We supply aircraft to crews who lift tools and materials to power-line masts and solar roofs. We need an electric heavy-lift cargo quadcopter that two people can bring in a van.

1. Carry 50 kg in daily work and 70 kg at the limit, on a sling. The riggers' shackle has a 13 mm pin and an 18 mm jaw. A cargo box must also be steadied near its corners with M8 screws.
2. Hover for 15 minutes with 70 kg and land with a fifth of the charge left.
3. Full thrust at take-off of at least 1.5 times the weight with 70 kg.
4. Ready to fly, stay within 3.6 x 3.3 m and 0.75 m high. Packed for the road, stay within 1.5 x 1.05 x 0.75 m.
5. Weigh no more than 45 kg without batteries. No single battery over 10 kg.
6. Two people make it ready in five minutes without tools. It must refuse to start if an arm is not secured for flight.
7. Batteries are changed by hand without tools and cannot go in the wrong way round.
8. No single failed switch, plug or wire in the on/off circuit may cut the power in flight.
9. Hold position and heading beside live lines, where a compass cannot be trusted. Detect obstacles ahead, and show the pilot the view below by day and night.
10. Provide 12 V and CAN near the load for a release hook or winch.
11. Work outdoors in rain and dust, from unprepared ground.
12. We expect 100 a year. Works cost should stay under 24,000 euros each, with all tooling paid back within 300 aircraft.

# The design

**What the load asks of rotors and packs**

I budget 67.4 kg for the aircraft. With 70 kg below it, each rotor lifts 137.4 x 9.81 / 4 = 337 N. I size hover at 350 N.

The flying limit of 3.3 m would admit 1.6 m propellers with no room to spare. Propellers of 1.0 m would raise hover power by about 1.42 times and miss the 15 minutes. I choose 1,422 mm (56 inch), two-bladed. At 2,050 rpm and an estimated 20 N m they give 350 N. At 2,700 rpm and 35 N m they give 610 N.

Hover then takes about 20 kW. Four packs of 66.6 V and 30 Ah hold 8.0 kWh, and 80% of that lasts 6.4 / 20 = 19 minutes. Each pack weighs 8.1 kg. In hover it gives 20,000 / 66.6 / 4 = 75 A, against its rating of 200 A.

**Stowing four long arms**

Removable arms would break power and signal connections at every job. Arms that fold down need more than 620 mm below them, and the rear ones have only 310 mm. So the arms fold sideways, 132.5 degrees, until they lie along the frame.

On a flat frame, front and rear arms would have to lie side by side. That adds about 170 mm on each side and breaks the 1.05 m limit. I step the frame instead, so that the front arms lie above the rear ones. A rear rotor, with its blade bolts and its lean, stands up to 143 mm above its arm, and the front tube reaches 25 mm below its own axis: 168 mm. The step is 175 mm. The blades fold back along the arms.

**A frame from stock tube**

A moulded carbon body could be lighter, but it needs moulds and hand lay-up. The cost aim decides for 6061 tube, sawn and TIG-welded in a jig. The rails are 34.9 x 57.2 x 2.5 mm.

Each arm starts in a 50.8 x 4 mm stub that crosses the frame's corner and ends at an inner crossbar. At full thrust the corner sees 610 N x 0.725 m = 442 N m. The stub's section modulus is 6,390 mm3, which gives 69 MPa. Welded 6061 yields at about 110 MPa.

The load hangs from a 12.7 mm plate eye with a 16 mm hole, under the middle of a cross tube. Four M8 bosses under the end bars, 765 x 280 mm apart, steady a box.

**Locking an arm by hand**

A threaded collar is slow and can be left half tight. I use a hinge on one side and an over-centre lever on the other. The milled joint halves and the lever are 7075; the hook, roller and pins are hardened 420 stainless.

The hook draws with about 7 kN, 67.5 mm from the hinge pin. The faces meet only on two pads, 25 mm from that pin, which therefore carry 7 x 67.5 / 25 = 19 kN. Within the sleeve's outline they could stand only 21 mm above and below the axis and resist 16.4 kN x 21 mm = 344 N m beside the rotor's torque, which is less than full thrust gives. So they stand on ears, 30 mm out. The rotor's torque and lean take 2.5 kN off them, and the remaining 16.4 kN x 30 mm gives 490 N m. Full thrust gives 610 x 0.624 = 381 N m before the arm's own weight is taken off. The draw may fall by a fifth before that opens a pad.

The 10 mm hinge pin carries 12 kN in double shear, or 76 MPa. An eccentric pin sets the draw and takes up wear. A sprung pawl keeps the lever shut, and a magnetic switch reports each lever, so the aircraft arms only with all four closed.

Beyond the joint a 50 x 44.6 mm carbon tube sees 610 x 0.537 = 328 N m at the socket's mouth, or 73 MPa. Aluminium liners back it where the joint and the motor clamp it.

**Motors and yaw**

The motors drive the propellers directly. At 45 rpm/V, 26 N m rated and 43 N m peak, they cover the 20 and 35 N m needed. Each controller is rated at 200 A. The shaft runs in two 6005 bearings and has its flange in one piece, so the propeller's moments reach the bearings through steel alone.

Large slow rotors turn the aircraft weakly. I cant each by 4 degrees about its arm, so its thrust helps its reaction torque: 350 x sin 4° x 1.16 m = 28 N m, on top of 20. Neighbours lean and turn opposite ways, so they cancel in hover.

**Packs that fit one way**

Two cradles take two packs each. The guides at a pack's ends are 30 and 18 mm wide, so a reversed pack stops just inside the bay's mouth. They catch the pack about 150 mm before it reaches the floating socket. Latches at both ends hold it.

**Power, leads and sensing**

Two copper busbars join the packs to the arms. The arm feeds have no fuses, because one that blew would drop the aircraft.

Three parallel paths hold the packs on: the power and stop switches in series, and two transistors that the flight controller drives separately. No single broken contact or wire opens all three. A single stop switch would, if it failed into its pressed state, so there are two. Each opens the first path and releases one transistor; pressed together, they cut the power.

Each arm's two 16 mm2 leads and its signal cable run inside the frame and through the hinge without a joint. The arm holds 80 mm of slack, of which folding draws out 74. Printed liners guide them.

Two satellite antennas about 320 mm apart give heading without the compass. A radar sits low in front, and a camera with two lamps under the nose. A socket in the deck plate offers 12 V and CAN.

**Which pieces earn a tool**

Over 300 aircraft there are 1,200 controller brackets and 1,200 fairing halves of each hand. These are moulded in PA6-GF30. The middle cover, rear cover, nose and lead shields are moulded in PC-ABS. Moulded walls get draft.

The front cover, radar housing, leg tees, controller lids and board tub are printed in PA12, which needs no tool and allows crossing bores and side openings. Cradles and shelves are laser-cut 5052, folded where needed. Motor parts are turned or milled. Packs, most electronics, bearings, windings, carbon tubes and blades are bought.

**Assembly and service**

The frame is welded, drilled, tapped and coated. Then come the power board, cradles, leads and lead shields, followed by electronics, covers and landing gear. Each arm is built on the bench, its leads are drawn through, and it is pinned to the frame. The hook's eccentric is turned until the lever shuts with 130 N at its tip. Propellers and packs go on last. A propeller is replaced as a whole, balanced.

**Check against the brief**

1. Load: met by calculation at the eye and the cross tube, where 690 N gives 18 MPa, or about 32 in a climb at full thrust, against a welded yield of 110. Missed at the corners of the struts' welds, which may reach 75 to 110 MPa at full thrust, close to yield. Their walls or gussets must be made thicker, so that full thrust stays clear of yield. How much is to be worked out on the whole frame, since a stiffer strut also draws more load, and the leads inside leave its walls little room to grow inward. The fatigue of the frame's welds is to be worked out too. Then the frame is to be load-tested. The shackle fits, and the box has its four M8 points.
2. Hover: 19 minutes calculated; propeller power to be tested.
3. Thrust: 4 x 610 / 1,348 = 1.8 calculated, to be tested. It fades as the packs empty, since 2,700 rpm alone needs 60 V, the landing voltage.
4. Size: met as drawn. About 3.19 x 2.95 x 0.65 m in flight, of 3.6 x 3.3 x 0.75, and 1.24 x 0.89 x 0.63 m packed, of 1.5 x 1.05 x 0.75, with the levers at their furthest. The parachute must fit into what is left.
5. Mass: 35 kg without packs in the budget. A cautious piece-by-piece estimate reaches 75 kg complete, or about 43 kg without packs. That is only 2 kg inside the limit, on an estimate, so it isn't shown yet, and thrust falls to 1.7 times the weight. To be weighed. Packs: met, 8.1 kg.
6. Set-up: no tools; five minutes to be tested. The interlock covers all four arms.
7. Pack change: met. The latches open by hand, and a reversed pack's 18.8 mm groove can't take the 30 mm guide.
8. Power circuit: met for any one contact, plug or wire that opens, and for either stop switch that fails into its pressed state, since one transistor then still holds the packs on. But both gate wires share the switches' lead; crushed, it could cut all three paths, so one gate wire must get its own lead.
9. Sensing: fitted; accuracy beside live lines, the radar's range and the view by lamplight to be tested.
10. Load supply: 12 V and CAN are fitted. Radio, radar, camera and lamps take 24 W, which leaves 6 A at most; the socket's fuse is still to be sized for the hook. A winch can draw only what the 8 A converter spares, so one that lifts the full load at speed needs its own battery; whether the buyer wants one is to be asked.
11. Rain and dust: potted board, sealed switches and 12 V sockets, and drains; to be tested. Unprepared ground: the skids stand only 409 mm apart. The packs' middle lies 0.40 m up and the motors on average a little higher, so I put the centre of gravity at 0.45 m at most. The aircraft then tips sideways beyond atan(205 / 450) = 24 degrees; the slope it can land on is to be tested.
12. Cost: not costed. Works cost against 24,000 euros and the tooling's payback within 300 aircraft must be worked out before release. Stock tube, hand folding and the split between moulding and printing serve it.

The weak spots: the loss of one motor loses the aircraft, and no parachute is fitted. One that also stops the rotors must be added; below its opening height the ground must be kept clear of people. With the stronger struts it has to fit into the 2 kg left under the 45 kg limit, which is to be worked out. The arm joint holds 1.3 times full thrust, so its draw must be set correctly; how closely the lever's 130 N sets it and how the joint bears gusts with a worn latch are to be tested. Hinge friction holds a folded arm only to about 15 degrees of tilt, so arms and blades must be strapped for the road, with straps that aren't in the model yet.

The model below doesn't yet show the stronger struts, the parachute, the gate wire's own lead or the straps. Each of them holds up its release.

design.py (build123d, millimetres) builds the pieces and their assembly, and ends with product, the parts list, where each made piece names the folder of its shop programs. Its other words: bodies: what moves as one, the first standing still; joins: how the copies of a body hold; joints: a tree, each at 0 in the pose drawn; stops: copies that meet at the end of a range; springs: their two ends; cables: drawn only; order: each copy with the way it comes from, and how far; show: about six seconds of the product at work; carries: the load of its use; yearly: how many are made in a year; spec: the ratings, loads, sizes and flows of such a product; drives: what moves each axis; tools: tool points with their payload; balances: it walks, flies, swims or balances. Part 1 of 4:

FILE: design.py
"""Heavy-lift cargo quadcopter with folding arms and blades. The nose points to -x."""

import math
from functools import cache

from build123d import *


INCH = 25.4
PITCH = {3: 0.5, 4: 0.7, 5: 0.8, 6: 1.0, 8: 1.25}
CLEAR = {3: 3.4, 4: 4.5, 5: 5.5, 6: 6.6, 8: 9.0}
CORNER_R, DEEP_R = 3.3, 4.9  # inside corners of milled pieces
THIN, SHEET, PLATE = 1.52, 2.28, 3.04  # stock gauges
SKIN, INSERT_D = 2.5, 5.6  # wall of the covers, and the holes for their M4 inserts
DRAFT = math.tan(math.radians(1))  # of moulded walls

# Welded frame
FRAME_X, FRAME_Y = 400, 222  # outer corners
MID_Z, STEP, KINK_X = 398, 175, 186
FRONT_Z, REAR_Z = MID_Z + STEP / 2, MID_Z - STEP / 2
RAIL_W, RAIL_H, RAIL_WALL = 1.375 * INCH, 2.25 * INCH, 2.5
RAIL_Y, INSIDE_Y, END_X = FRAME_Y - RAIL_W / 2, FRAME_Y - RAIL_W, FRAME_X - RAIL_W / 2
SLOPE = math.degrees(math.atan2(STEP, 2 * KINK_X))
SLOPE_L = math.hypot(STEP, 2 * KINK_X)
ARM_ANGLE = 47.5  # from the long axis
STUB_D, STUB_WALL, NOTCH_D = 2 * INCH, 4, 51
CROSS_D, CROSS_WALL = 2 * INCH, 2
CROSSBAR_X, CROSSBAR_W, CROSSBAR_H, CROSSBAR_WALL = 288, 0.625 * INCH, 1.375 * INCH, 4
STUB_IN = (FRAME_X - CROSSBAR_X - CROSSBAR_W / 2) / math.cos(math.radians(ARM_ANGLE))
BAR_Y, BAR_W, BAR_H, BAR_WALL = 106, 1.125 * INCH, 0.75 * INCH, 3  # one tube for top bars, struts and posts
BAR_TOP = FRONT_Z + CROSSBAR_H / 2
BAR_FROM, BAR_TO = -CROSSBAR_X + CROSSBAR_W / 2, CROSSBAR_X + CROSSBAR_W / 2
DUCT_L, DUCT_W, RISER_X, STRUT_SLOT = 32, 18, -238, (117, 135)  # cable ways, all in the top bars' floor
DUCTS = (-60, 56, RISER_X)  # the first two lie where the bars bend least
STRUT_ANGLE, STRUT_Z = 48, REAR_Z + 3
GUSSET_L, GUSSET_H, GUSSET_T = 45, 8, 7.94  # along the strut, up the stub, and thick
STRUT_L = (BAR_TOP - BAR_H - STRUT_Z) / math.sin(math.radians(STRUT_ANGLE))
TIE_L = 2 * BAR_Y - BAR_W
DECK_Z, DECK_X, DECK_Y = MID_Z + CROSS_D / 2 + PLATE, 42, 156
POST_L = BAR_TOP - BAR_H - DECK_Z
FRONT_SHELF_Z, REAR_SHELF_Z = BAR_TOP - 22, REAR_Z + STUB_D / 2 + PLATE
SHELF_L = FRAME_X - RAIL_W - CROSSBAR_X - CROSSBAR_W / 2
PAYLOAD_Y, BOSS_D, BOSS_L = 140, 16, 26  # four M8 points that steady a cargo box
EYE_T, EYE_D, EYE_R, EYE_DROP, VENT_Y = 12.7, 16, 20, 136, 60  # the load's eye, which reaches below the cradles, and the cross tube's weld vent
OUTLET = (34, 122)  # the payload's socket in the deck plate
NOSE_SCREWS_Y, RIVET_NUT_D, RIVET_NUT_L = (-110, -88, 88, 110), 6, 11

# Landing gear
LEG_X, LEG_D, LEG_WALL = 340, 1.125 * INCH, 3
SKID_D, SKID_WALL, SKID_R, SKID_IN = 0.875 * INCH, 2, 50, 35
LEG_BORE, LEG_BORE_L, LEG_LEAD_IN = 23, 62, 1
TEE_FRONT_Z, TEE_REAR_Z, TEE_H, TEE_D, TEE_REACH, TEE_SOCKET_D = 249, 178, 46, 40, 57, 34
TEE_SEAT, TEE_BOLT, TEE_PLAY = 20, 42, 0.5
TEE_BOLTS = [(0, 16.5), (TEE_BOLT, 14)]  # place along the brace, and the seats of head and nut from the axis
BRACE_L, BRACE_WALL = 2 * (RAIL_Y - TEE_SEAT), 1.5
FOOT_Z, ARCH_Z = SKID_D / 2, 144
SKID_PATH = [(-LEG_X, TEE_FRONT_Z + SKID_IN), (-LEG_X, 215), (-413, FOOT_Z), (-172, FOOT_Z), (-82, ARCH_Z),
             (82, ARCH_Z), (172, FOOT_Z), (419, FOOT_Z), (LEG_X, 140), (LEG_X, TEE_REAR_Z + SKID_IN)]

# Packs and cradles
BAY_X, PACK_Y = 174, 45.5
PACK_L, PACK_W, PACK_H, PACK_TOP = 201, 90, 213, BAR_TOP + 1.5
TIE_REACH = CROSSBAR_X - BAY_X
HANGER_X, HANGER_W, HANGER_R, HANGER_FLANGE, HANGER_LIP = PACK_L / 2 + 0.5, 176, 2.5, 20.5, 24
PAD_T, PAD_X = 5, 62
FLOOR_Z = PACK_TOP - PACK_H - PAD_T - SHEET
HANGER_H = BAR_TOP - FLOOR_Z
HANGER_FACE = [(HANGER_FLANGE, SHEET), (0, SHEET), (0, -HANGER_H), (-HANGER_LIP, -HANGER_H)]
HANGER_SCREWS_Y, RIVETS_Y, RIVET_IN = (-72, 0, 72), (-70, 0, 70), 15
GUIDE_W, NARROW_W, GUIDE_T, GUIDE_L, GUIDE_Z, GUIDE_SCREWS = 30, 18, 8, 160, 300, (20, 120)
GUIDE_TAPER, GUIDE_NOSE, GROOVE_DEPTH, GROOVE_PLAY = 4, 20, 10, 0.4
TOWER, TAIL, SOCKET_SCREW, SOCKET_FLANGE = (52, 22, 21), (36, 24, 14), 34, 3.5  # the packs' sockets, above and below the floor
CATCH_Z, BARB, BARB_PLAY = BAR_TOP - 13, 2.3, 0.3  # where the packs' barbs hook under
SHIELD_X, SHIELD_Y, SHIELD_Z, SHIELD_WALL, SHIELD_SIDE = DECK_X - BAY_X, 79, -17.5, 2, 66
SHIELD_SCREWS = [(x, y) for x in (-40, 40) for y in (-66, 66)]

# Electrics
BOARD_X, BOARD_Y, BOARD_T, BUSBAR_W = 42, 80, 1.6, 13
BOARD_Z = DECK_Z + 12
BOARD_HOLES = [(x, y) for x in (-23, 23) for y in (-61, 61)]
TUB_WALL, TUB_PLAY, TUB_H, TUB_SCREWS = 2, 0.5, 21, [(x, y) for x in (-28, 28) for y in (-87, 87)]
TAB_X, TAB_W, TAB_PITCH, PACK_TABS_Y, ARM_TABS_Y, CLINCH_D = 51.5, 14.2, 17, 17, 51, 6.4  # the busbars' M5 terminals, in pairs
TABS = [(side * TAB_X, way * y + TAB_PITCH / 2) for side in (-1, 1) for way in (-1, 1) for y in (PACK_TABS_Y, ARM_TABS_Y)]  # of the upper bar
PALM_W, PALM_T, BARREL_X, BARREL_D, BARREL_L, CONE_T = 12, 2.4, 10.5, 8.6, 22, 1.2  # a right-angle lug for 16 mm2, and its conical washer
HOOD_X, HOOD_WALL, HOOD_SKIRT = 68.2, 1.6, 1.5
TRAY_Z, DAMPER_H = BAR_TOP + SHEET + THIN, 15
DAMPERS = [(x, y) for x in (-28, 28) for y in (-24, 24)]
CONVERTER_SCREWS = [(0, -24), (0, 24)]
CONTROLLER, RECEIVER, CONVERTER, RADIO = (72, 64, 24), (60, 50, 18), (40, 64, 18), (24, 90, 70)
PORTS, PORT_Z, SMA_X, SMA_Z = (-27, -16, 0, 16, 27), 13, 18, 10
HEADERS = {"Supply A": (0, -58), "Supply B": (0, 58), "Switches": (22, 13), "Auxiliary": (-20, -13), "Converter": (-22, 14),
           "Pack 1": (-22, -33.5), "Pack 2": (-22, 33.5), "Pack 3": (22, 33.5), "Pack 4": (22, -33.5)}
RACK_X, RACK_H, RACK_W, RACK_R, RACK_SLOT = BAR_TO, 168, 118, 2.5, 6.5
RACK_FACE = [(38, RACK_H), (0, RACK_H), (0, 0), (28, 0)]
RACK_SCREWS, RACK_TIES_Y, RACK_TIE_Z = [(18, y) for y in (-52, 52)], (-36, 36), BAR_TOP - CROSSBAR_W / 2 - REAR_SHELF_Z
MAST, MAST_L, MAST_THREAD, PATCH_D, PATCH_H, RADIO_Z = (21, -40), 10, 7, 34, 14, 55
RADIO_SCREWS = [(y, z) for y in (-36, 36) for z in (-26, 26)]
FRONT_WHIP, REAR_WHIP = (-44, 0), (55, -95)  # from the crossbars

# Covers
COVER_DECK, COVER_EAR, SKIRT_Z, COLLAR_Y = 9, 17, -111, 180
BAY_HALF, BAY_PLAY, BAY_LIP, BAY_BEVEL = PACK_Y + PACK_W / 2 + 1.5, 1.2, 3, 5  # the decks' bevelled rims round the packs
MIDDLE_PACKS = [(side * (BAY_X - PACK_L / 2), side) for side in (-1, 1)]  # the packs' ends at each cover, and the side where they lie
FRONT_PACKS, REAR_PACKS = [(TIE_REACH - PACK_L / 2, 1)], [(PACK_L / 2 - TIE_REACH, -1)]
WINDOW_X, WINDOW_Y, WINDOW_L, WINDOW_W, WINDOW_Z = 30, 16, 20, 10, 35
STOP_Y = (WINDOW_Y, 3 * WINDOW_Y)  # the two stop switches
MIDDLE_SCREWS = [(x, y) for x in (-34, 34) for y in (-149, 149)]
COVER_LUG_Y, COVER_LUG_Z, COVER_LUG_T, COVER_LUG_SCREWS = 76, BAR_TOP - 6, 7.94, (19, 39)  # from the crossbar
REAR_SCREWS = [(x, side * COVER_LUG_Y) for side in (-1, 1) for x in COVER_LUG_SCREWS]
FRONT_SCREWS = [(x, y) for x in (-62, -20) for y in (-57, 57)]  # from the crossbar
GROMMET_D, GROMMET_Y = 16, -36  # in the front shelf
NOSE_Y, CAMERA_X, CAMERA_D = 123, -49, 56
CAMERA_SCREWS = [(CAMERA_X + x, y) for x in (-11, 11) for y in (-22, 22)]
NOSE_TOP, NOSE_CHIN, NOSE_HEEL, NOSE_END, RADAR_LEAD = -5, (-82, -34), (48, -120.5), (82, -122.5), (68, 30)
NOSE_SLANT = math.degrees(math.atan2(NOSE_CHIN[1] - NOSE_HEEL[1], NOSE_HEEL[0] - NOSE_CHIN[0]))
LAMP_Y, LAMP_D, LAMP_ALONG = 80, 30, 50
RADAR_Y, RADAR_BACK = 77, 28
RADAR_PEGS = (-50, 50)
RADAR_UNIT_SCREWS, RADAR_UNIT_Z = (-35, 35), 48
RADAR_SCREWS = [(y, z) for y in (-68, 68) for z in (-17, 72)]

# Arm: x runs out from the frame's corner, the fold pin lies on +y
FOLD_AT, ESC_AT, MOTOR_AT, CANT = 101, 553, 725, 4
FOLD_RANGE, LEVER_RANGE, PAWL_RANGE, BLADE_RANGE = 180 - ARM_ANGLE, 90, 20, 93.3
TUBE_D, TUBE_WALL = 50, 2.7
SLEEVE_D, THROAT_D, SLEEVE_PLAY, STUB_PLAY = 57, 35, 0.1, 0.2  # both plays are filled with epoxy
ROOT_L, ROOT_DEPTH, ROOT_HEAD = 77, 55, 22
SOCKET_L, SOCKET_DEPTH, SOCKET_HEAD = 87, 60, 33
FLANGE_T, HOLDER_X, HOLDER_SLOT, THROAT_BORE = 2, -2, (7.6, 18.6), 29  # where the leads cross the fold
SENSOR, SENSOR_X, SENSOR_Y, MAGNET_D, MAGNET_T = (12, 3, 8), 97.5, -19, 10, 4  # the shut lever gives the switch 50 mT
STUB_TO = FOLD_AT - ROOT_L + ROOT_DEPTH - FLANGE_T
TUBE_FROM, TUBE_TO = FOLD_AT + SOCKET_L - SOCKET_DEPTH, MOTOR_AT + 40
LINER_D, LINER_WALL, LINER_L = 1.75 * INCH, 1.5, 95
BAND_L, LUG_Y, LUG_Z, LUG_SCREW_Y, LUG_SEAT, SLIT, SAW_D, SAW_Y = 24, 36.5, 11, 31, 7, 1.5, 63, 52
LUG_SCREWS, LUG_SEAT_D, SLIT_L = (6.5, 17.5), 7.5, 20  # from the sleeve's mouth
ROOT_PIN_X, SOCKET_PIN_X = -40, 48
HINGE_Y, HINGE_D, HINGE_R, FORK_Z, TONGUE_Z, HINGE_ROOM, RIB_Y = 30, 10, 10.5, 24, 13, 12.5, 29
BUSH_D, BUSH_L, BUSH_FLANGE = 12, 11, 1
FORK_GAP, FORK_PLAY = TONGUE_Z + BUSH_FLANGE, 0.1  # the tongue is drawn against the upper ear
DISCS_H, SHOULDER_D, PIN_PLAY = 3.4, 13, 0.04  # three disc springs press the hinge with 4.6 kN, for 8 N m of drag
PIN_D, PIN_SHANK, PIN_RELIEF, PIN_RELIEF_D = HINGE_D - PIN_PLAY, FORK_GAP + FORK_Z + DISCS_H - 0.7, 2.5, 6.2
PIN_HEAD_H, PIN_HEAD_GAP, PIN_THREAD, KEEPER_AT, KEEPER_ANGLE = 3, 0.4, 12.5, 11.5, 208  # a screw's head lies in a notch of the pin's
KEEPER = (KEEPER_AT * math.cos(math.radians(KEEPER_ANGLE)), HINGE_Y + KEEPER_AT * math.sin(math.radians(KEEPER_ANGLE)))
CASTLE_H, CASTLE_BODY, CASTLE_SLOT, LOCK_D = 9.5, 6.5, 2.5, 2  # DIN 935 M8; with two cross holes it locks every 30 degrees
LOCK_Z = FORK_Z + DISCS_H + CASTLE_BODY + CASTLE_SLOT / 2
HEEL_REACH, HEEL_BACK, GROOVE_ANGLE = 19, 12, 16  # the folded arm's heel lies flat on the root's rib, and a groove clears the rib's edge

# Arm latch: x from the joint's face
# It draws with 7 kN. The joint bears only on two pads, above and below the throat, which then carry 19 kN and stay shut up to 490 N m of lift
# on top of the rotor's torque; full thrust gives 347. Hook, pins and lugs spring about 0.8 mm under that draw: the eccentric stands where they just
# touch, and is turned on and clamped where the lever shuts with 130 N
SEAT_Y, SEAT_Z, SEAT_TOP, FACE_RELIEF = (-3, 13), 30, 36, 0.3  # those pads, on ears that stand out of the sleeves
LATCH_Z, LATCH_Y, LEVER_Z, LEVER_BACK, LEVER_SEAT, LEVER_SIDE = 20, -48, 14, -53, -42, -33
LEVER_HEEL, LEVER_TIP, LEVER_CHAMFER, LEVER_PAD = -21, 118, 6, (90, 105)
LAP, LAP_T, LAP_SCREWS, LAP_THREAD = (27, 52), 4, (35, 46), 7.1  # where the steel hook is screwed to the lever
LEVER_PIVOT, HOOK_PIN, CATCH_PIN, PAWL_PIVOT = (-10, -40), (12, -37.5), (79, -35.5), (79, -47.5)
LEVER_PIN_D, CATCH_PIN_D, PAWL_PIN_D = 8, 6, 4  # all slide in, and are kept by a head and a clip
CLIPS = {LEVER_PIN_D: (6, 12, 0.7), CATCH_PIN_D: (4, 9, 0.7), PAWL_PIN_D: (3.2, 7, 0.6)}  # DIN 6799: groove, outside, thickness
CATCH_LUG_Y, PIVOT_PLAY, BUSH_PRESS, CLIP_PLAY = CATCH_PIN[1] - 6, 0.03, 0.03, 0.1
HOOK_D, HOOK_JOURNALS, HOOK_THROW, HOOK_SET, HOOK_THREAD, HOOK_SLOT = 10, (14, 8), 0.8, 35, 10, 2  # the eccentric, which also takes up wear
ROLLER_D, ROLLER_Z, LINING, LINING_L = 15, 13.9, 1, 12  # roller, hook and blades turn in PTFE-lined bushes
ROLLER = Vector(HOOK_PIN) + Vector(0, HOOK_THROW).rotate(Axis.Z, HOOK_SET)
HOOK_NIP, CAM_OFFSET, CAM_ARC, OVER_CENTRE = 0.04, 14, 18, 3  # the shut lever lies 3 degrees past its dead centre
NOSE_REACH, NOSE_Z, NOSE_ROOM = -21.6, 9, (24.5, -21)  # the hook's nose, which catches the roller 3 mm out, and its pocket
PAWL_Z, PAWL_PLAY, PAWL_TAIL, PAWL_BUTTON, PAWL_LEDGE, PAWL_FLOOR = 6, 0.2, -18, 23, -2.5, 7.4  # from the pawl's pivot
SPRING_AT, SPRING_D, SPRING_WIRE, SPRING_SEAT, SPRING_L, SPRING_FREE = 18, 6, 0.6, -1.5, 18, 25

# Speed controller
ESC_L, ESC_W, ESC_FACE, ESC_LID, ESC_DEPTH, ESC_ROOT, ESC_TIP = 160, 72, 50, 8, 17, 20, 28
ESC_SCREWS = [(x, z) for x in (-42, 42) for z in (-30, 30)]
LID_SCREWS = [(x, z) for x in (-72, 72) for z in (-29, 29)]
ESC_THREADS = (11, 9, 6.5)  # depths for the band, lid and guard screws
FIN_GAP, FIN_PITCH, FIN_ROWS = INCH / 8, 5.6, [(-68, 5), (-3, 14)]
GUARD_X, GUARD_L, GUARD_SCREWS = -24.3, 35, (-19, 19)
BAND_W, BAND_SEAT, CLAMP_GAP = 10, 6, 0.5
FEED_X, FEED_L, FEED_W, TERMINAL = -52, 34, 22, (-36, 52)  # where the leads leave the tube, and where they end
PHASE_Y, PHASE_LEADS, PHASE_BLOCK = 37.5, (-15, 0, 15), (50.5, 75)  # the three phase sockets
PLUG_D, PLUG_L, PLUG_NOSE_D, PLUG_IN, PLUG_PLAY = 14, 36, 11.5, 18, 0.2  # a single-pole plug round an 8 mm contact

# Motor: z runs up from the tube's axis
SADDLE_X, SADDLE_Y, SADDLE_TOP, SADDLE_UNDER, CAP_W, CAP_SEAT, CAP_Y = 34, 41, 34, 20, 14, 20, 34
CAP_X, CAP_DEPTH, SADDLE_THREADS = SADDLE_X - CAP_W / 2, 31, (12, 9)
FOOT_CIRCLE, FOOT_THREAD = 74, 13
FOOT_SCREWS = [(sx * FOOT_CIRCLE / 2 * math.sin(math.radians(22.5)), sy * FOOT_CIRCLE / 2 * math.cos(math.radians(22.5)))
               for sx in (-1, 1) for sy in (-1, 1)]
FAIRING_BACK, FAIRING_FLOOR, FAIRING_RIM = -33, -37, 38
FAIRING_SCREWS, FAIRING_SEAT = [(0, 26), (24, 26)], 3
SHAFT_D, BEARING_D, BEARING_W, SPACER_L, BEARING_Z = 25, 47, 12, 15, 37  # sealed 6005 bearings with C3 clearance
UPPER_BEARING_Z = BEARING_Z + BEARING_W + SPACER_L
PRELOAD, BEARING_NIP = 0.1, 0.04
SHAFT_SHOULDER, SHAFT_FOOT = UPPER_BEARING_Z + BEARING_W - PRELOAD / 2, BEARING_Z + PRELOAD / 2
HUB_D, HUB_FLANGE_D, HUB_FLAT, HUB_TOP, HUB_LIP_D, HUB_BOSS_D, HUB_BOSS = 88, 92, 42.5, 70, 41, 55, 78
HUB_POCKET_D, HUB_POCKET_AT, HUB_POCKET_DEPTH = 11, 34.5, 16
STATOR_D, STATOR_Z, STACK, SLOTS, POLES = 134, 44, 25, 36, 42
BELL_D, RING_BORE, RING_Z, BELL_Z, BELL_ROOF, BELL_TOP, PROP_Z = 146, 141, 42, 76, 79, 84, 90
BELL_SPIGOT, BELL_BORE, PROP_FLANGE_D, BELL_ROOM_D, VENTS, VENT_D, VENT_AT, VENT_H, VENT_TOP = 6.5, 28, 58, 136, 12, 22, 74, 3, 78.8
BELL_PRESS, RING_PRESS, SHAFT_PRESS, HUB_PRESS, PILOT_PLAY, BOND_PLAY = 0.02, 0.08, 0.01, 0.01, 0.04, 0.1
PILOT_D, PILOT_H, SPACER_D, RETAINER_T, RETAINER_ROOM, SHAFT_THREAD = 31, 3, 30, 6.5, 8.5, 16
SHAFT_BORE, SHAFT_BORE_L, BELL_SINK, BELL_SCREW_AT = 16, 31, 2.9, 21.5
BELL_SCREWS = [(BELL_SCREW_AT * x, BELL_SCREW_AT * y) for x, y in ((1, 0), (0, 1), (-1, 0), (0, -1))]

# Propeller
PROP_D, PIVOT_Y = 1422, 47.5  # 56 x 24 inch
HUB_T, PILLAR_X, PILLAR_Y, HUB_HALF_W, HUB_HALF_L = 11, 9, 25, 23, 85
BLADE_CAP_T, CAP_RECESS, CAP_DISC_T, CAP_LOBE_R, BOLT_HOLE, BOLT_SINK = 7, 2, 4, 16, 8.1, 4.95
PROP_SCREWS = [(x, y) for x in (-16, 16) for y in (-13, 13)]
WASHER_T, WASHER_D, ROOT_T, ROOT_R, BLADE_BUSH_D = 1, 44, 12.5, 22, 14
PILLAR_H = ROOT_T + 2 * WASHER_T  # hub and cap hold each root between its thrust washers with no float, so its faces take the flapping moment
WAVE_D, WAVE_BORE, WAVE_T, WAVE_FREE, WAVE_ROOM = 28, 14.5, 0.4, 1.4, 1  # sunk in the cap it gives 200 N, which keeps the drag as the washers wear
BLADE_Z = PROP_Z + HUB_T + WASHER_T
# radius, leading edge (forward, up), trailing edge (forward, up), thickness
BLADE_ROWS = [(74, 21, 7, -21, 5, 11), (95, 26, 11, -27, 0, 11), (122, 30, 14, -37, -5, 10), (155, 32, 16, -43, -8, 9),
              (215, 32, 16, -45, -10, 8), (300, 32, 15, -43, -8, 7), (400, 29, 13, -39, -3, 6), (500, 26, 11.5, -31, 0.5, 5),
              (590, 23, 10.5, -25, 2.5, 4), (650, 18, 9.5, -23, 3.5, 3.5), (690, 10, 8.5, -24, 3.7, 3), (PROP_D / 2, 4, 8, -25, 4, 2.5)]

UP, DOWN, FORE, AFT, LEFT, RIGHT = (0, 0, 1), (0, 0, -1), (-1, 0, 0), (1, 0, 0), (0, -1, 0), (0, 1, 0)
ADD, CUT, KEEP = Mode.ADD, Mode.SUBTRACT, Mode.INTERSECT
SIDES = (-1, 1)


# ---------------------------------------------------------------- features

def facing(spot, way):
    """A place whose own z points along way."""
    return Location(Plane(spot, z_dir=way))


def block(x, y, z, mode=ADD):
    """A box between pairs of limits."""
    (x0, x1), (y0, y1), (z0, z1) = sorted(x), sorted(y), sorted(z)
    add(Solid.make_box(x1 - x0, y1 - y0, z1 - z0, Plane((x0, y0, z0))), mode=mode)


def bosses(d, length, spots, way=UP, mode=ADD):
    """Cylinders that start at each spot."""
    add([Solid.make_cylinder(d / 2, length, Plane(spot, z_dir=way)) for spot in spots], mode=mode)


def holes(d, depth, spots, way=DOWN):
    bosses(d, depth, spots, way, CUT)


def tapped(d, depth, spots, way=DOWN):
    """Blind threads, drilled three pitches deeper."""
    holes(d, depth, spots, way)
    holes(d - PITCH[d], depth + 3 * PITCH[d], spots, way)


def lead_in(d, size, spots, way=DOWN):
    """A 90 degree countersink at the mouth of holes of diameter d."""
    add([Solid.make_cone(d / 2 + size, d / 2 - 0.5, size + 0.5, Plane(spot, z_dir=way)) for spot in spots], mode=CUT)


def outline(points):
    """A sketch of a polygon; a third number rounds that corner."""
    with BuildSketch() as sketch:
        corners = [p[:2] for p in points]
        turn = sum(a[0] * b[1] - a[1] * b[0] for a, b in zip(corners, corners[1:] + corners[:1]))
        Polygon(*(corners if turn > 0 else corners[::-1]), align=None)
        for x, y, *radius in points:
            if radius:
                fillet(sketch.vertices().sort_by_distance((x, y, 0))[0], radius[0])
    return sketch.sketch


def mirrored(half):
    """The whole polygon of which half lists the corners at positive y."""
    return half + [(x, -y, *r) for x, y, *r in reversed(half)]


def prism(sketch, axis, start, end, mode=ADD):
    """Extrudes a sketch of (y, z) along X, of (x, z) along Y, or of (x, y) along Z."""
    plane = {"X": Plane.YZ.offset(start), "Y": Plane.XZ.offset(-start), "Z": Plane.XY.offset(start)}[axis]
    extrude(plane * sketch, end - start, dir={"X": AFT, "Y": RIGHT, "Z": UP}[axis], mode=mode)


def faceted(*levels):
    """A convex body through levels of (z, corners at positive y, how far the level stands outside them)."""
    with BuildPart(mode=Mode.PRIVATE) as body:
        plans = [(z, offset(outline(mirrored(half)), grow, kind=Kind.INTERSECTION, mode=Mode.PRIVATE) if grow else outline(mirrored(half))) for z, half, grow in levels]
        ConvexPolyhedron([(v.X, v.Y, z) for z, plan in plans for v in plan.vertices()])
    return body.part.solid()


def hull(corners):
    with BuildPart(mode=Mode.PRIVATE) as body:
        ConvexPolyhedron(corners)
    return body.part.solid()


def room(body, opening=DOWN):
    """What a wall of SKIN leaves of a convex body; it is open on one side."""
    for face in body.faces():
        if face.normal_at().dot(Vector(opening)) < 0.999:
            body = body.split(Plane(face).offset(-SKIN), keep=Keep.BOTTOM)
    return body


def flared(x, y, top, bottom):
    """A box between pairs of limits at its top, which widens downward by the draft."""
    return hull([(u + su * grow, v + sv * grow, z) for z, grow in ((top, 0), (bottom, DRAFT * (top - bottom)))
                 for u, su in zip(sorted(x), SIDES) for v, sv in zip(sorted(y), SIDES)])


def tapers(d, length, spots, way, draft=0.6 * DRAFT):
    """Cones that start d across at each spot and thicken along way."""
    return [Solid.make_cone(d / 2, d / 2 + draft * length, length, Plane(spot, z_dir=way)) for spot in spots]


def screw_posts(spots, length, way=UP):
    """Cored posts that start at each spot and hold an insert."""
    return [post - core for post, core in zip(tapers(INSERT_D + 4.6, length, spots, way), tapers(INSERT_D, length, spots, way, -0.6 * DRAFT))]


def turned(points, mode=ADD):
    """Revolves a profile of (radius, z) about Z."""
    revolve(Plane.XZ * outline(points), Axis.Z, mode=mode)


def rounded(x, y, radius):
    """A sketch of a rectangle between pairs of limits."""
    return outline([(x[0], y[0], radius), (x[1], y[0], radius), (x[1], y[1], radius), (x[0], y[1], radius)])


def stadium(w, length):
    """A sketch of a slot w wide, which lies along its second axis."""
    with BuildSketch() as sketch:
        SlotOverall(length, w, rotation=90)
    return sketch.sketch


def round_inside(sketch, radius):
    """Rounds every inside corner of the outer edge of a sketch that is being built."""
    face = sketch.sketch_local.face()
    probes = [Vector(0.2, 0).rotate(Axis.Z, 7 + 15 * k) for k in range(24)]
    fillet([v for v in face.outer_wire().vertices() if sum(face.is_inside(Vector(v) + p) for p in probes) > 13], radius)


def box_tube(start, end, w, h, wall):
    """Box section along X."""
    with BuildSketch(mode=Mode.PRIVATE) as section:
        Rectangle(w, h)
        Rectangle(w - 2 * wall, h - 2 * wall, mode=CUT)
    prism(section.sketch, "X", start, end)


def round_tube(start, end, d, wall):
    """Round tube along X."""
    bosses(d, end - start, [(start, 0, 0)], AFT)
    holes(d - 2 * wall, end - start, [(start, 0, 0)], AFT)


def saw_cut(x, keep, mitre=0, bevel=0):
    """A cut through the axis at x, slanted toward y by mitre and toward z by bevel; keep is the side that stays."""
    normal = Vector(1, -math.tan(math.radians(mitre)), -math.tan(math.radians(bevel))) * keep
    split(bisect_by=Plane((x, 0, 0), z_dir=normal), keep=Keep.TOP)


def stub_notches(corner, way, angle):
    """Notches in both side walls of a frame tube, for the stub that crosses its end at that angle."""
    half = NOTCH_D / 2 / math.sin(math.radians(angle))
    for depth, y in ((RAIL_WALL, RAIL_W / 2 - RAIL_WALL), (RAIL_W, -RAIL_W / 2)):
        centre = corner + way * depth / math.tan(math.radians(angle))
        with BuildSketch(mode=Mode.PRIVATE) as notch:
            with Locations((centre, 0)):
                Ellipse(half, NOTCH_D / 2)
            with Locations((centre - way * half, 0)):
                Rectangle(2 * half, NOTCH_D)
        prism(notch.sketch, "Y", y, y + RAIL_WALL, CUT)


def strip(points, thickness, radius):
    """A sketch of sheet bent at right angles: points is one face, the metal lies to its left."""
    ways = [(Vector(b) - Vector(a)).normalized() for a, b in zip(points, points[1:])]
    lefts = [Vector(-w.Y, w.X) * thickness for w in ways]
    near, far = [points[0]], [tuple(Vector(points[0]) + lefts[0])[:2]]
    for k, point in enumerate(points[1:-1]):
        outside = ways[k].cross(ways[k + 1]).Z > 0
        near.append((*point, radius + thickness * outside))
        far.append((*tuple(Vector(point) + lefts[k] + lefts[k + 1])[:2], radius + thickness * (not outside)))
    return outline(near + [points[-1], tuple(Vector(points[-1]) + lefts[-1])[:2]] + far[::-1])


# ---------------------------------------------------------------- welded frame

def make_rail_a():
    with BuildPart() as p:
        box_tube(KINK_X - FRAME_X, 20, RAIL_W, RAIL_H, RAIL_WALL)
        saw_cut(KINK_X - END_X, 1, mitre=-45)
        saw_cut(0, -1, bevel=SLOPE / 2)
        stub_notches(KINK_X - FRAME_X, 1, ARM_ANGLE)
    return p.part


def make_rail_b():
    with BuildPart() as p:
        add(make_rail_a())
        mirror(about=Plane.XZ, mode=Mode.REPLACE)
    return p.part


def make_slope():
    with BuildPart() as p:
        box_tube(-SLOPE_L / 2 - 20, SLOPE_L / 2 + 20, RAIL_W, RAIL_H, RAIL_WALL)
        for side in SIDES:
            saw_cut(side * SLOPE_L / 2, -side, bevel=-SLOPE / 2)
    return p.part


def make_end_bar():
    with BuildPart() as p:
        box_tube(-FRAME_Y, FRAME_Y, RAIL_W, RAIL_H, RAIL_WALL)
        for side in SIDES:
            saw_cut(side * RAIL_Y, -side, mitre=side * 45)
            stub_notches(side * FRAME_Y, -side, 90 - ARM_ANGLE)
        holes(BOSS_D, RAIL_WALL, [(side * PAYLOAD_Y, 0, -RAIL_H / 2) for side in SIDES], UP)
        nuts = [(x, 0, -RAIL_H / 2) for x in NOSE_SCREWS_Y]  # at the rear they stay open, as vents and drains
        holes(RIVET_NUT_D, RAIL_WALL, nuts, UP)
        lead_in(RIVET_NUT_D, 0.5, nuts, UP)
    return p.part


def make_payload_boss():
    with BuildPart() as p:
        turned([(0, -4), (10.5, -4), (11, -3.5), (11, 0), (BOSS_D / 2 - 0.1, 0), (BOSS_D / 2 - 0.1, BOSS_L - 5),
                (BOSS_D / 2 - 1.1, BOSS_L - 4), (0, BOSS_L - 4)])
        holes(8, BOSS_L, [(0, 0, -4)], UP)
    return p.part


def make_stub():
    with BuildPart() as p:
        round_tube(-STUB_IN - 40, STUB_TO, STUB_D, STUB_WALL)
        saw_cut(-STUB_IN, 1, mitre=ARM_ANGLE)
        holes(4, STUB_D, [(FOLD_AT + ROOT_PIN_X, 0, STUB_D / 2)])
    return p.part


def make_cross_tube():
    with BuildPart() as p:
        round_tube(-INSIDE_Y, INSIDE_Y, CROSS_D, CROSS_WALL)
        holes(4, CROSS_D / 2, [(VENT_Y, 0, 0)])
    return p.part


def make_payload_eye():
    """Takes the sling's shackle, or a release hook, below all leads; it wraps the lower half of the cross tube."""
    with BuildPart() as p:
        with BuildSketch():
            add(outline([(-33, 0, 2), (33, 0, 2), (33, -14, 10), (EYE_R, -EYE_DROP), (-EYE_R, -EYE_DROP), (-33, -14, 10)]))
            Circle(CROSS_D / 2 + 0.1, mode=CUT)
            with Locations((0, -EYE_DROP)):
                Circle(EYE_R)
                Circle(EYE_D / 2, mode=CUT)
            add(outline([(-14, -46, 6), (14, -46, 6), (7, 28 - EYE_DROP, 6), (-7, 28 - EYE_DROP, 6)]), mode=CUT)
        extrude(amount=EYE_T)
    return p.part


def make_crossbar():
    with BuildPart() as p:
        box_tube(-INSIDE_Y, INSIDE_Y, CROSSBAR_W, CROSSBAR_H, CROSSBAR_WALL)
        for side in SIDES:  # cable ways from the stubs
            prism(rounded((side * BAR_Y - 12.5, side * BAR_Y + 12.5), (-8, 14), 4), "Y", -CROSSBAR_W, CROSSBAR_W, CUT)
        holes(4, CROSSBAR_WALL, [(x, 0, CROSSBAR_H / 2) for x in HANGER_SCREWS_Y])
    return p.part


def duct(grow=0):
    """A sketch of a cable way in a top bar."""
    x, y = DUCT_L / 2 + grow, DUCT_W / 2 + grow
    return rounded((-x, x), (-y, y), 6 + grow)


def make_top_bar():
    with BuildPart() as p:
        box_tube(BAR_FROM, BAR_TO, BAR_W, BAR_H, BAR_WALL)
        for x in DUCTS:
            prism(Pos(x, 0) * duct(), "Z", -BAR_H, 0, CUT)
        prism(rounded(STRUT_SLOT, (-DUCT_W / 2, DUCT_W / 2), CORNER_R), "Z", -BAR_H, 0, CUT)  # inside the strut's weld
        holes(3, BAR_WALL, [(side * BAY_X, 0, BAR_H / 2) for side in SIDES])
    return p.part


def make_strut():
    with BuildPart() as p:
        box_tube(-20, STRUT_L + 20, BAR_W, BAR_H, BAR_WALL)
        saw_cut(0, 1, bevel=STRUT_ANGLE)
        saw_cut(STRUT_L, -1, bevel=STRUT_ANGLE - 90)
    return p.part


def make_gusset():
    """Carries a strut's wall across the rear crossbar to the arm's stub; x and y from the crossbar's upper front edge."""
    tip = Vector(-GUSSET_L, 0).rotate(Axis.Z, -STRUT_ANGLE)
    toe = tip + Vector(0, 1.5).rotate(Axis.Z, -STRUT_ANGLE)
    with BuildPart() as p:
        prism(outline([(0, 0), (CROSSBAR_W, 0), (CROSSBAR_W, GUSSET_H), (0, GUSSET_H + 5, 40), (toe.X, toe.Y), (tip.X, tip.Y)]), "Z", -GUSSET_T / 2, GUSSET_T / 2)
    return p.part


def make_tie():
    with BuildPart() as p:
        box_tube(-TIE_L / 2, TIE_L / 2, CROSSBAR_W, CROSSBAR_W, CROSSBAR_WALL)
        holes(4, CROSSBAR_WALL, [(x, 0, CROSSBAR_W / 2) for x in HANGER_SCREWS_Y])
        holes(4, CROSSBAR_WALL, [(x, -CROSSBAR_W / 2, 0) for x in RACK_TIES_Y], RIGHT)  # the rear tie steadies the rack
    return p.part


def make_post():
    with BuildPart() as p:
        box_tube(0, POST_L, BAR_W, BAR_H, BAR_WALL)
        holes(3, BAR_WALL, [(POST_L / 2, 0, BAR_H / 2)])  # weld vent
    return p.part


def make_deck_plate():
    with BuildPart() as p:
        prism(rounded((-DECK_X, DECK_X), (-DECK_Y, DECK_Y), 8), "Z", -PLATE, 0)
        for y in (-132, -70, 0, 70, 132):  # slots for the plug welds on the cross tube
            prism(rounded((-6, 6), (y - 11, y + 11), 5), "Z", -PLATE, 0, CUT)
        holes(CLEAR[4], PLATE, [(x, y, 0) for x, y in MIDDLE_SCREWS])
        holes(3, PLATE, [(x, y, 0) for x, y in TUB_SCREWS])
        x, y = OUTLET
        prism(rounded((x - WINDOW_W / 2, x + WINDOW_W / 2), (y - WINDOW_L / 2, y + WINDOW_L / 2), 2), "Z", -PLATE, 0, CUT)
    return p.part


def make_front_shelf():
    with BuildPart() as p:
        start = -CROSSBAR_W / 2
        prism(rounded((start - SHELF_L, start), (-64, 64), 2), "Z", -PLATE, 0)
        holes(CLEAR[4], PLATE, [(x, y, 0) for x, y in FRONT_SCREWS + [FRONT_WHIP]])
        holes(GROMMET_D, PLATE, [(-WINDOW_X, GROMMET_Y, 0)])
    return p.part


def make_rear_shelf():
    with BuildPart() as p:
        start = CROSSBAR_W / 2 + 1
        prism(rounded((start, start + SHELF_L - 2), (-152, 152), 6), "Z", -PLATE, 0)
        holes(CLEAR[4], PLATE, [(*REAR_WHIP, 0)])
        holes(12, PLATE, [(x, y, 0) for x, y in REAR_SCREWS])  # for a driver 200 long
        holes(4, PLATE, [(RACK_X - CROSSBAR_X + x, y, 0) for x, y in RACK_SCREWS])
        prism(rounded((28, 56), (-30, 30), 8), "Z", -PLATE, 0, CUT)  # air for the radio
    return p.part


def make_cover_lug():
    with BuildPart() as p:
        prism(outline(mirrored([(CROSSBAR_W / 2, 14), (COVER_LUG_SCREWS[1] + 8, 8, 6)])), "Z", -COVER_LUG_T, 0)
        holes(CLEAR[4], COVER_LUG_T, [(x, 0, 0) for x in COVER_LUG_SCREWS])
    return p.part


def leg(length):
    with BuildPart() as p:
        round_tube(-TEE_H / 2, length, LEG_D, LEG_WALL)
        holes(LEG_BORE, LEG_BORE_L, [(-TEE_H / 2, 0, 0)], AFT)
        lead_in(LEG_BORE, LEG_LEAD_IN, [(-TEE_H / 2, 0, 0)], AFT)
        holes(CLEAR[5], LEG_D, [(0, 0, LEG_D / 2)])
    return p.part


FRONT_LEG_L, REAR_LEG_L = FRONT_Z - RAIL_H / 2 - TEE_FRONT_Z, REAR_Z - RAIL_H / 2 - TEE_REAR_Z


def make_front_leg():
    return leg(FRONT_LEG_L)


def make_rear_leg():
    return leg(REAR_LEG_L)


# ---------------------------------------------------------------- landing gear

def make_skid():
    with BuildPart() as p:
        with BuildLine(Plane.XZ) as path:
            FilletPolyline(*SKID_PATH, radius=SKID_R)
        with BuildSketch(Plane((SKID_PATH[0][0], 0, SKID_PATH[0][1]))):
            Circle(SKID_D / 2)
            Circle(SKID_D / 2 - SKID_WALL, mode=CUT)
        sweep(path=path.wire())
        holes(CLEAR[5], 2 * SKID_D, [(-LEG_X - SKID_D, 0, TEE_FRONT_Z), (LEG_X - SKID_D, 0, TEE_REAR_Z)], AFT)
    return p.part


BRACE_HOLES = (TEE_BOLT - RAIL_Y, *RADAR_PEGS, RAIL_Y - TEE_BOLT)


def make_leg_brace():
    with BuildPart() as p:
        round_tube(-BRACE_L / 2, BRACE_L / 2, SKID_D, BRACE_WALL)
        holes(CLEAR[5], SKID_D, [(x, 0, SKID_D / 2) for x in BRACE_HOLES])
    return p.part


def make_leg_tee():
    with BuildPart() as p:
        turned([(0, -TEE_H / 2), (TEE_D / 2 - 2, -TEE_H / 2), (TEE_D / 2, 2 - TEE_H / 2), (TEE_D / 2, TEE_H / 2), (0, TEE_H / 2)])
        bosses(TEE_SOCKET_D, TEE_REACH, [(0, 0, 0)], RIGHT)
        prism(rounded((-8, 8), (10, TEE_D / 2 + 6), 3), "Z", -TEE_H / 2, TEE_H / 2)  # ribs
        prism(rounded((-8, 8), (0, TEE_SOCKET_D / 2 + 5), 3), "Y", TEE_REACH - 14, TEE_REACH)
        holes(LEG_D + TEE_PLAY, TEE_H, [(0, 0, TEE_H / 2)])
        lead_in(LEG_D + TEE_PLAY, 1, [(0, 0, TEE_H / 2)])
        holes(SKID_D + TEE_PLAY, TEE_REACH, [(0, TEE_SEAT, 0)], RIGHT)
        lead_in(SKID_D + TEE_PLAY, 1, [(0, TEE_REACH, 0)], LEFT)
        holes(CLEAR[5], 2 * TEE_D, [(-TEE_D, y, 0) for y, _ in TEE_BOLTS], AFT)
        for side in SIDES:
            holes(13, 8, [(side * seat, y, 0) for y, seat in TEE_BOLTS], (side, 0, 0))
    return p.part


# ---------------------------------------------------------------- cradles

def make_hanger():
    """One end of a cradle: x from the wall's inner face, z from the top of the ties."""
    with BuildPart() as p:
        prism(strip(HANGER_FACE, SHEET, HANGER_R), "Y", -HANGER_W / 2, HANGER_W / 2)
        for window in hanger_windows():
            prism(rounded(*window), "X", 0, SHEET, CUT)
        holes(CLEAR[4], SHEET, [(0, y, GUIDE_Z + z - BAR_TOP) for y in (-PACK_Y, PACK_Y) for z in GUIDE_SCREWS], AFT)
        holes(CLEAR[4], SHEET, [(TIE_REACH - HANGER_X, y, SHEET) for y in HANGER_SCREWS_Y])
        holes(4.1, SHEET, [(-RIVET_IN, y, -HANGER_H) for y in RIVETS_Y])
    return p.part


def hanger_windows():
    """(y limits, z limits, corner radius): for the packs' barbs, and to save weight."""
    catch = CATCH_Z - BAR_TOP
    return [((y - 10, y + 10), (catch - 12, catch), 1.5) for y in (-PACK_Y, PACK_Y)] + [((-22, 22), z, 10) for z in ((-200, -125), (-110, -35))]


def make_cradle_floor():
    x, y = TAIL[0] / 2 + 0.3, TAIL[1] / 2 + 0.3
    with BuildPart() as p:
        prism(rounded((3.5 - HANGER_X, HANGER_X - 3.5), (-HANGER_W / 2, HANGER_W / 2), 4), "Z", 0, SHEET)
        prism(rounded((-45, 45), (-20, 20), 10), "Z", 0, SHEET, CUT)
        for middle in (-PACK_Y, PACK_Y):
            prism(rounded((-x, x), (middle - y, middle + y), 2), "Z", 0, SHEET, CUT)
            holes(CLEAR[3], SHEET, [(side * SOCKET_SCREW, middle, SHEET) for side in SIDES])
        holes(4.1, SHEET, [(side * (HANGER_X - RIVET_IN), y, SHEET) for side in SIDES for y in RIVETS_Y])
        holes(CLEAR[4], SHEET, [(x, y, SHEET) for x, y in SHIELD_SCREWS])
    return p.part


def shield_form(t=0):
    """The lead shield as a solid body, t inside its outer faces; x and z from the middle of the cradle's underside."""
    top, end, flange = DECK_Z - FLOOR_Z - 0.5, SHIELD_SCREWS[-1][0] + 12, SHIELD_X + 7
    wall, lip, under = -HANGER_X - SHEET - 0.3, HANGER_LIP - HANGER_X + 0.5, -SHEET - 0.3
    plan, floor = [(SHIELD_X, SHIELD_Y), (end, SHIELD_Y)], SHIELD_Z + t
    body = faceted((floor, plan, -t - DRAFT * (top - floor)), (top, plan, -t))
    with BuildPart() as p:
        add(body.fillet(6 - t, [edge for edge in body.edges() if edge.center().Z < top - 1]))
        prism(outline([(flange - 1.5, top), (flange, SHIELD_SIDE), (wall - 1.5, SHIELD_SIDE), (wall, under), (lip, under), (lip + 1, 0), (end, 0), (end, top)]),
              "Y", -SHIELD_Y, SHIELD_Y, CUT)
    return p.part


def make_lead_shield():
    """A tray under one cradle that turns up its inner wall to the terminals, where it bears on the deck plate's edge; the arms' leads leave over its sides."""
    feet = [(x, y, 0) for x, y in SHIELD_SCREWS]
    with BuildPart(mode=Mode.PRIVATE) as inside:
        add(shield_form(SHIELD_WALL))
        add(screw_posts(feet, -SHIELD_Z, DOWN), mode=CUT)
    with BuildPart() as p:
        add(shield_form())
        add(inside.part, mode=CUT)
        holes(INSERT_D, 9, feet)
        holes(5, SHIELD_WALL, [(x, 0, SHIELD_Z) for x in (-HANGER_X, 0)], UP)  # drains
    return p.part


def make_pack_pad():
    with BuildPart() as p:
        prism(rounded((-12, 12), (-84, 84), 3), "Z", 0, PAD_T)
    return p.part

def guide(width):
    """Its tapered nose meets the pack at the bay's mouth, 150 mm before the socket does."""
    with BuildPart() as p:
        prism(outline(mirrored([(0, width / 2), (GUIDE_L - GUIDE_NOSE, width / 2), (GUIDE_L, width / 2 - GUIDE_TAPER, 2)])), "Z", 0, GUIDE_T)
        holes(4, GUIDE_T, [(x, 0, GUIDE_T) for x in GUIDE_SCREWS])
    return p.part


def make_pack_guide():
    return guide(GUIDE_W)


def make_narrow_guide():
    return guide(NARROW_W)


def make_pack():
    """A managed 18-cell pack with ribbed sides, a guide groove and a latch in each end, and its contacts underneath; z from its top."""
    end, side = PACK_L / 2, PACK_W / 2
    with BuildPart() as p:
        prism(rounded((-end, end), (-side, side), 4), "Z", -PACK_H, 0)
        with Locations([(x, y, -PACK_H / 2 - 10) for x in range(-72, 73, 24) for y in (-side, side)]):
            Box(11, 7, PACK_H, mode=CUT)
        x, y = TOWER[0] / 2 + 0.5, TOWER[1] / 2 + 0.5  # the pack stands on its pads, 2 mm clear of the socket's top
        prism(rounded((-x, x), (-y, y), 3), "Z", -PACK_H, TOWER[2] - PAD_T + 2 - PACK_H, CUT)
        for way, width in zip(SIDES, (NARROW_W, GUIDE_W)):
            y, roof = width / 2 + GROOVE_PLAY, GUIDE_Z + GUIDE_L + 2.5 - PACK_TOP
            groove = [(y + 1.5, -PACK_H), (y, 6 - PACK_H), (y, roof)]
            prism(outline(groove + [(-u, z) for u, z in reversed(groove)]), "X", way * (end - GROOVE_DEPTH), way * end, CUT)
            block((way * (end - 6), way * end), (-10, 10), (-38, 0), CUT)
            barb, face = CATCH_Z - PACK_TOP - BARB_PLAY, HANGER_X - 0.02  # the latches bear on the hangers and centre the pack
            latch = [(end - 1.6, -38), (end, -38), (end, barb - 10), (end + BARB, barb - 1), (end + BARB, barb), (face, barb), (face, 4),
                     (end + 13, 4), (end + 13, 7), (end + 2, 7), (end + 2, 16), (end + 6, 17), (end + 6, 19), (end - 1.6, 19)]  # with a finger grip
            prism(outline([(way * x, z) for x, z in latch]), "Y", -8.5, 8.5)
            prism(outline([(way * (end - 42), 0), (way * (end - 6), 0), (way * (end - 6), 9), (way * (end - 14), 8)]), "Y", -7, 7)
            for y in (-11, 11):
                block((way * (end - 34), way * (end - 8)), (y - 0.8, y + 0.8), (-1, 0), CUT)
        holes(13, 1.5, [(end - 15, y, 0) for y in (-26, 26)])
        holes(11, 1.5, [(-12, 31, 0)])  # button
        holes(4, 1, [(x, 31, 0) for x in (6, 19, 28, 37, 46)])  # charge lamps
    return p.part


def make_pack_socket():
    """z from the top of the cradle's floor."""
    (x, y), (u, v) = [(size[0] / 2, size[1] / 2) for size in (TOWER, TAIL)]
    with BuildPart() as p:
        prism(rounded((-x, x), (-y, y), 4), "Z", 0, TOWER[2])
        chamfer(p.faces().sort_by(Axis.Z)[-1].edges(), 3)
        prism(rounded((-SOCKET_SCREW - 6, SOCKET_SCREW + 6), (-14, 14), 4), "Z", 0, SOCKET_FLANGE)
        prism(rounded((-u, u), (-v, v), 2), "Z", -SHEET - TAIL[2], 0)
        holes(3, SOCKET_FLANGE, [(side * SOCKET_SCREW, 0, 0) for side in SIDES], UP)
    return p.part


# ---------------------------------------------------------------- electrics

def make_distribution_board():
    with BuildPart() as p:
        block((-BOARD_X, BOARD_X), (-BOARD_Y, BOARD_Y), (0, BOARD_T))
        holes(3.2, BOARD_T, [(x, y, BOARD_T) for x, y in BOARD_HOLES])
    return p.part


def make_busbar():
    with BuildPart() as p:
        x, y = BOARD_X - 1, BOARD_Y - 1
        prism(rounded((-x, x), (-y, y), 3), "Z", 0, PLATE)
        for u, v in TABS:
            prism(rounded((0, u + math.copysign(TAB_W / 2, u)), (v - TAB_W / 2, v + TAB_W / 2), 2), "Z", 0, PLATE)
        prism(rounded((BUSBAR_W - x, x - BUSBAR_W), (BUSBAR_W - y, y - BUSBAR_W), 3), "Z", 0, PLATE, CUT)
        holes(CLINCH_D, PLATE, [(u, v, PLATE) for u, v in TABS])
    return p.part


def make_board_tub():
    """Filled to its rim with silicone potting compound, which is left out, simplified; z from the deck plate."""
    x, y, rim = BOARD_X + TUB_PLAY, BOARD_Y + TUB_PLAY, TUB_H
    with BuildPart() as p:
        prism(rounded((-x - TUB_WALL, x + TUB_WALL), (-y - TUB_WALL, y + TUB_WALL), TUB_WALL), "Z", 0, rim)
        for u, v in TUB_SCREWS:
            prism(rounded((u - 5, u + 5), (v - 9 * v / abs(v), v + 4.5 * v / abs(v)), 2), "Z", 0, 4)
        block((-x, x), (-y, y), (TUB_WALL, rim), CUT)
        for u, v in TABS:  # notches for the tabs, which a bead of silicone stops before potting
            for middle, floor in ((v, BOARD_T), (v - TAB_PITCH, -PLATE)):
                block((math.copysign(x, u), u), (middle - TAB_W / 2 - 0.3, middle + TAB_W / 2 + 0.3), (BOARD_Z + floor - 0.3 - DECK_Z, rim), CUT)
        bosses(7, BOARD_Z - DECK_Z, [(u, v, 0) for u, v in BOARD_HOLES])
        holes(2.3, 10, [(u, v, BOARD_Z - DECK_Z) for u, v in BOARD_HOLES])
        holes(CLEAR[3], 4, [(u, v, 4) for u, v in TUB_SCREWS])
    return p.part


def make_terminal_hood():
    """Covers one side's terminals, with a rib between each two; its teeth close the notches of the tub. z from the deck plate."""
    t, face, half = HOOD_WALL, BOARD_X + TUB_PLAY + TUB_WALL, 4 * TAB_PITCH + HOOD_WALL / 2
    with BuildPart() as p:
        block((face + 0.2, HOOD_X), (-half, half), (-HOOD_SKIRT, TUB_H))
        block((face - TUB_WALL, HOOD_X), (-half, half), (TUB_H, TUB_H + t))
        for y in (TAB_PITCH * (k + 0.5) for k in range(-4, 4)):
            block((face, HOOD_X - t), (y - (TAB_PITCH - t) / 2, y + (TAB_PITCH - t) / 2), (-HOOD_SKIRT, TUB_H), CUT)
            block((face - TUB_WALL, face), (y - TAB_W / 2, y + TAB_W / 2), (BOARD_Z + BOARD_T + PLATE + 0.3 - DECK_Z, TUB_H))
    return p.part


def make_cable_lug():
    """From the middle of its hole, on the face that meets the busbar."""
    with BuildPart() as p:
        knee = BARREL_X + PALM_T / 2
        prism(outline([(-PALM_W / 2, 0), (knee, 0, PALM_T + 1), (knee, -8), (knee - PALM_T, -8), (knee - PALM_T, -PALM_T, 1), (-PALM_W / 2, -PALM_T)]), "Y", -PALM_W / 2, PALM_W / 2)
        bosses(BARREL_D, BARREL_L - 6, [(BARREL_X, 0, -BARREL_L)])
        holes(5.3, PALM_T, [(0, 0, 0)])
    return p.part


def make_standoff():
    """The mast of the rear GNSS antenna."""
    with BuildPart() as p:
        with BuildSketch():
            RegularPolygon(3.5, 6, major_radius=False)
        extrude(amount=MAST_L)
        bosses(4, MAST_THREAD, [(0, 0, MAST_L)])
        holes(4, MAST_THREAD, [(0, 0, 0)], UP)
    return p.part


def make_controller_tray():
    with BuildPart() as p:
        prism(rounded((-67, 67), (-80, 80), 5), "Z", -THIN, 0)
        holes(CLEAR[4], THIN, [(side * (BAY_X - TIE_REACH), y, 0) for side in SIDES for y in HANGER_SCREWS_Y])
        holes(CLEAR[3], THIN, [(x, y, 0) for x, y in DAMPERS + CONVERTER_SCREWS])
        for side in SIDES:
            prism(rounded((-20, 20), (side * 56 - 14, side * 56 + 14), 5), "Z", -THIN, 0, CUT)
    return p.part


def make_damper():
    with BuildPart() as p:
        turned([(0, 0), (6, 0), (6, 3), (4, DAMPER_H / 2), (6, DAMPER_H - 3), (6, DAMPER_H), (1.5, DAMPER_H), (1.5, DAMPER_H + 5), (0, DAMPER_H + 5)])
        holes(3, 5.5, [(0, 0, 0)], UP)
    return p.part


def case(size):
    """The case of a bought unit, standing on z = 0."""
    prism(rounded((-size[0] / 2, size[0] / 2), (-size[1] / 2, size[1] / 2), 3), "Z", 0, size[2])


def make_flight_controller():
    with BuildPart() as p:
        case(CONTROLLER)
        holes(3, 6, [(x, y, 0) for x, y in DAMPERS], UP)
        with Locations([(x, side * CONTROLLER[1] / 2, PORT_Z) for x in PORTS for side in SIDES]):
            Box(9, 2, 7, mode=CUT)  # sockets
    return p.part


def make_rtk_receiver():
    with BuildPart() as p:
        case(RECEIVER)
        for side in SIDES:
            bosses(7, 7, [(-side * SMA_X, side * RECEIVER[1] / 2, SMA_Z)], (0, side, 0))  # SMA sockets
    return p.part


def make_converter():
    with BuildPart() as p:
        case(CONVERTER)
        with Locations([(x, 0, 0) for x in range(-15, 16, 6)]):
            Box(3, CONVERTER[1], 8, mode=CUT)
        holes(3, 6, [(x, y, CONVERTER[2]) for x, y in CONVERTER_SCREWS])
    return p.part


def make_avionics_rack():
    """Its foot is screwed to the rear shelf and its web to the rear tie, both through slots."""
    with BuildPart() as p:
        prism(strip(RACK_FACE, SHEET, RACK_R), "Y", -RACK_W / 2, RACK_W / 2)
        for x, y in RACK_SCREWS:
            prism(Pos(x, y) * Rot(0, 0, 90) * stadium(CLEAR[4], RACK_SLOT), "Z", 0, SHEET, CUT)
        for y in RACK_TIES_Y:
            prism(Pos(y, RACK_TIE_Z) * stadium(CLEAR[4], RACK_SLOT), "X", 0, SHEET, CUT)
        holes(CLEAR[4], SHEET, [(*MAST, RACK_H)])
        holes(CLEAR[3], SHEET, [(0, y, RADIO_Z + z) for y, z in RADIO_SCREWS], AFT)
        holes(9, SHEET, [(x, y, RACK_H) for x, y in RACK_SCREWS] + [(*MAST, SHEET)])  # for the driver
    return p.part


def make_radio():
    with BuildPart() as p:
        prism(rounded((-RADIO[1] / 2, RADIO[1] / 2), (-RADIO[2] / 2, RADIO[2] / 2), 4), "X", 0, RADIO[0])
        with Locations([(RADIO[0], y, 0) for y in range(-35, 36, 7)]):
            Box(8, 3.5, RADIO[2], mode=CUT)
        holes(3, 6, [(0, y, z) for y, z in RADIO_SCREWS], AFT)
    return p.part


def make_grommet():
    r = GROMMET_D / 2
    with BuildPart() as p:
        turned([(5.5, 1.5), (r + 1.5, 1.5, 1), (r + 1.5, 0), (r, 0), (r, -PLATE), (r + 1.5, -PLATE), (r, -PLATE - 1.5), (5.5, -PLATE - 1.5)])
    return p.part


def make_duct_grommet():
    """z from the outer face of the top bar."""
    with BuildPart() as p:
        for grow, low, high, mode in ((1.5, 0, 1, ADD), (0, -BAR_WALL, 0, ADD), (1.2, -BAR_WALL - 0.8, -BAR_WALL, ADD), (-0.8, -BAR_WALL - 1, 1, CUT)):
            prism(duct(grow), "Z", low, high, mode)
    return p.part


def make_rtk_antenna():
    with BuildPart() as p:
        turned([(0, 0), (PATCH_D / 2, 0), (PATCH_D / 2, PATCH_H, 4), (0, PATCH_H)])
        holes(4, 9, [(0, 0, 0)], UP)
    return p.part


def make_link_antenna():
    with BuildPart() as p:
        turned([(0, 0), (7, 0), (7, 24), (5, 28), (4, 125, 2), (0, 125)])
        holes(4, 9, [(0, 0, 0)], UP)
    return p.part


def panel_insert(wall=SKIN):
    """A bezel, a body and two latches that snap into a window from above: z from the wall's underside."""
    x, y = WINDOW_L / 2 - 0.15, WINDOW_W / 2 - 0.15
    prism(rounded((-x - 1.2, x + 1.2), (-y - 1.2, y + 1.2), 3), "Z", wall, wall + 0.8)
    prism(rounded((-x, x), (-y, y), 2), "Z", 1.5, wall)
    prism(rounded((2 - x, x - 2), (-y, y), 1), "Z", -10, 1.5)
    latch = [(x - 2, -9), (x - 0.3, -9), (x, -4), (x + 0.8, -0.6), (x + 0.8, -0.2), (x, -0.2), (x, 1), (x - 0.8, 1), (x - 0.8, -7.5), (x - 2, -7.5)]
    for way in SIDES:
        prism(outline([(way * u, z) for u, z in latch]), "Y", -2.5, 2.5)


def make_switch():
    with BuildPart() as p:
        panel_insert()
        prism(outline([(-7, SKIN), (7, SKIN), (7, SKIN + 2), (-7, SKIN + 0.8)]), "Y", -4, 4)
    return p.part


def make_stop_switch():
    """Its button lies sunk in the bezel, where only a fingertip reaches it."""
    with BuildPart() as p:
        panel_insert()
        prism(rounded((-7, 7), (-4, 4), 2), "Z", SKIN - 1.5, SKIN + 1, CUT)
    return p.part


def make_service_socket(wall=SKIN):
    with BuildPart() as p:
        panel_insert(wall)
        prism(rounded((-6, 6), (-3, 3), 2), "Z", -4, wall + 1, CUT)
    return p.part


def make_radar():
    with BuildPart() as p:
        prism(rounded((-50, 50), (-26, 26), 6), "X", -42, 0)
        holes(3, 8, [(0, y, 0) for y in RADAR_UNIT_SCREWS], FORE)
    return p.part
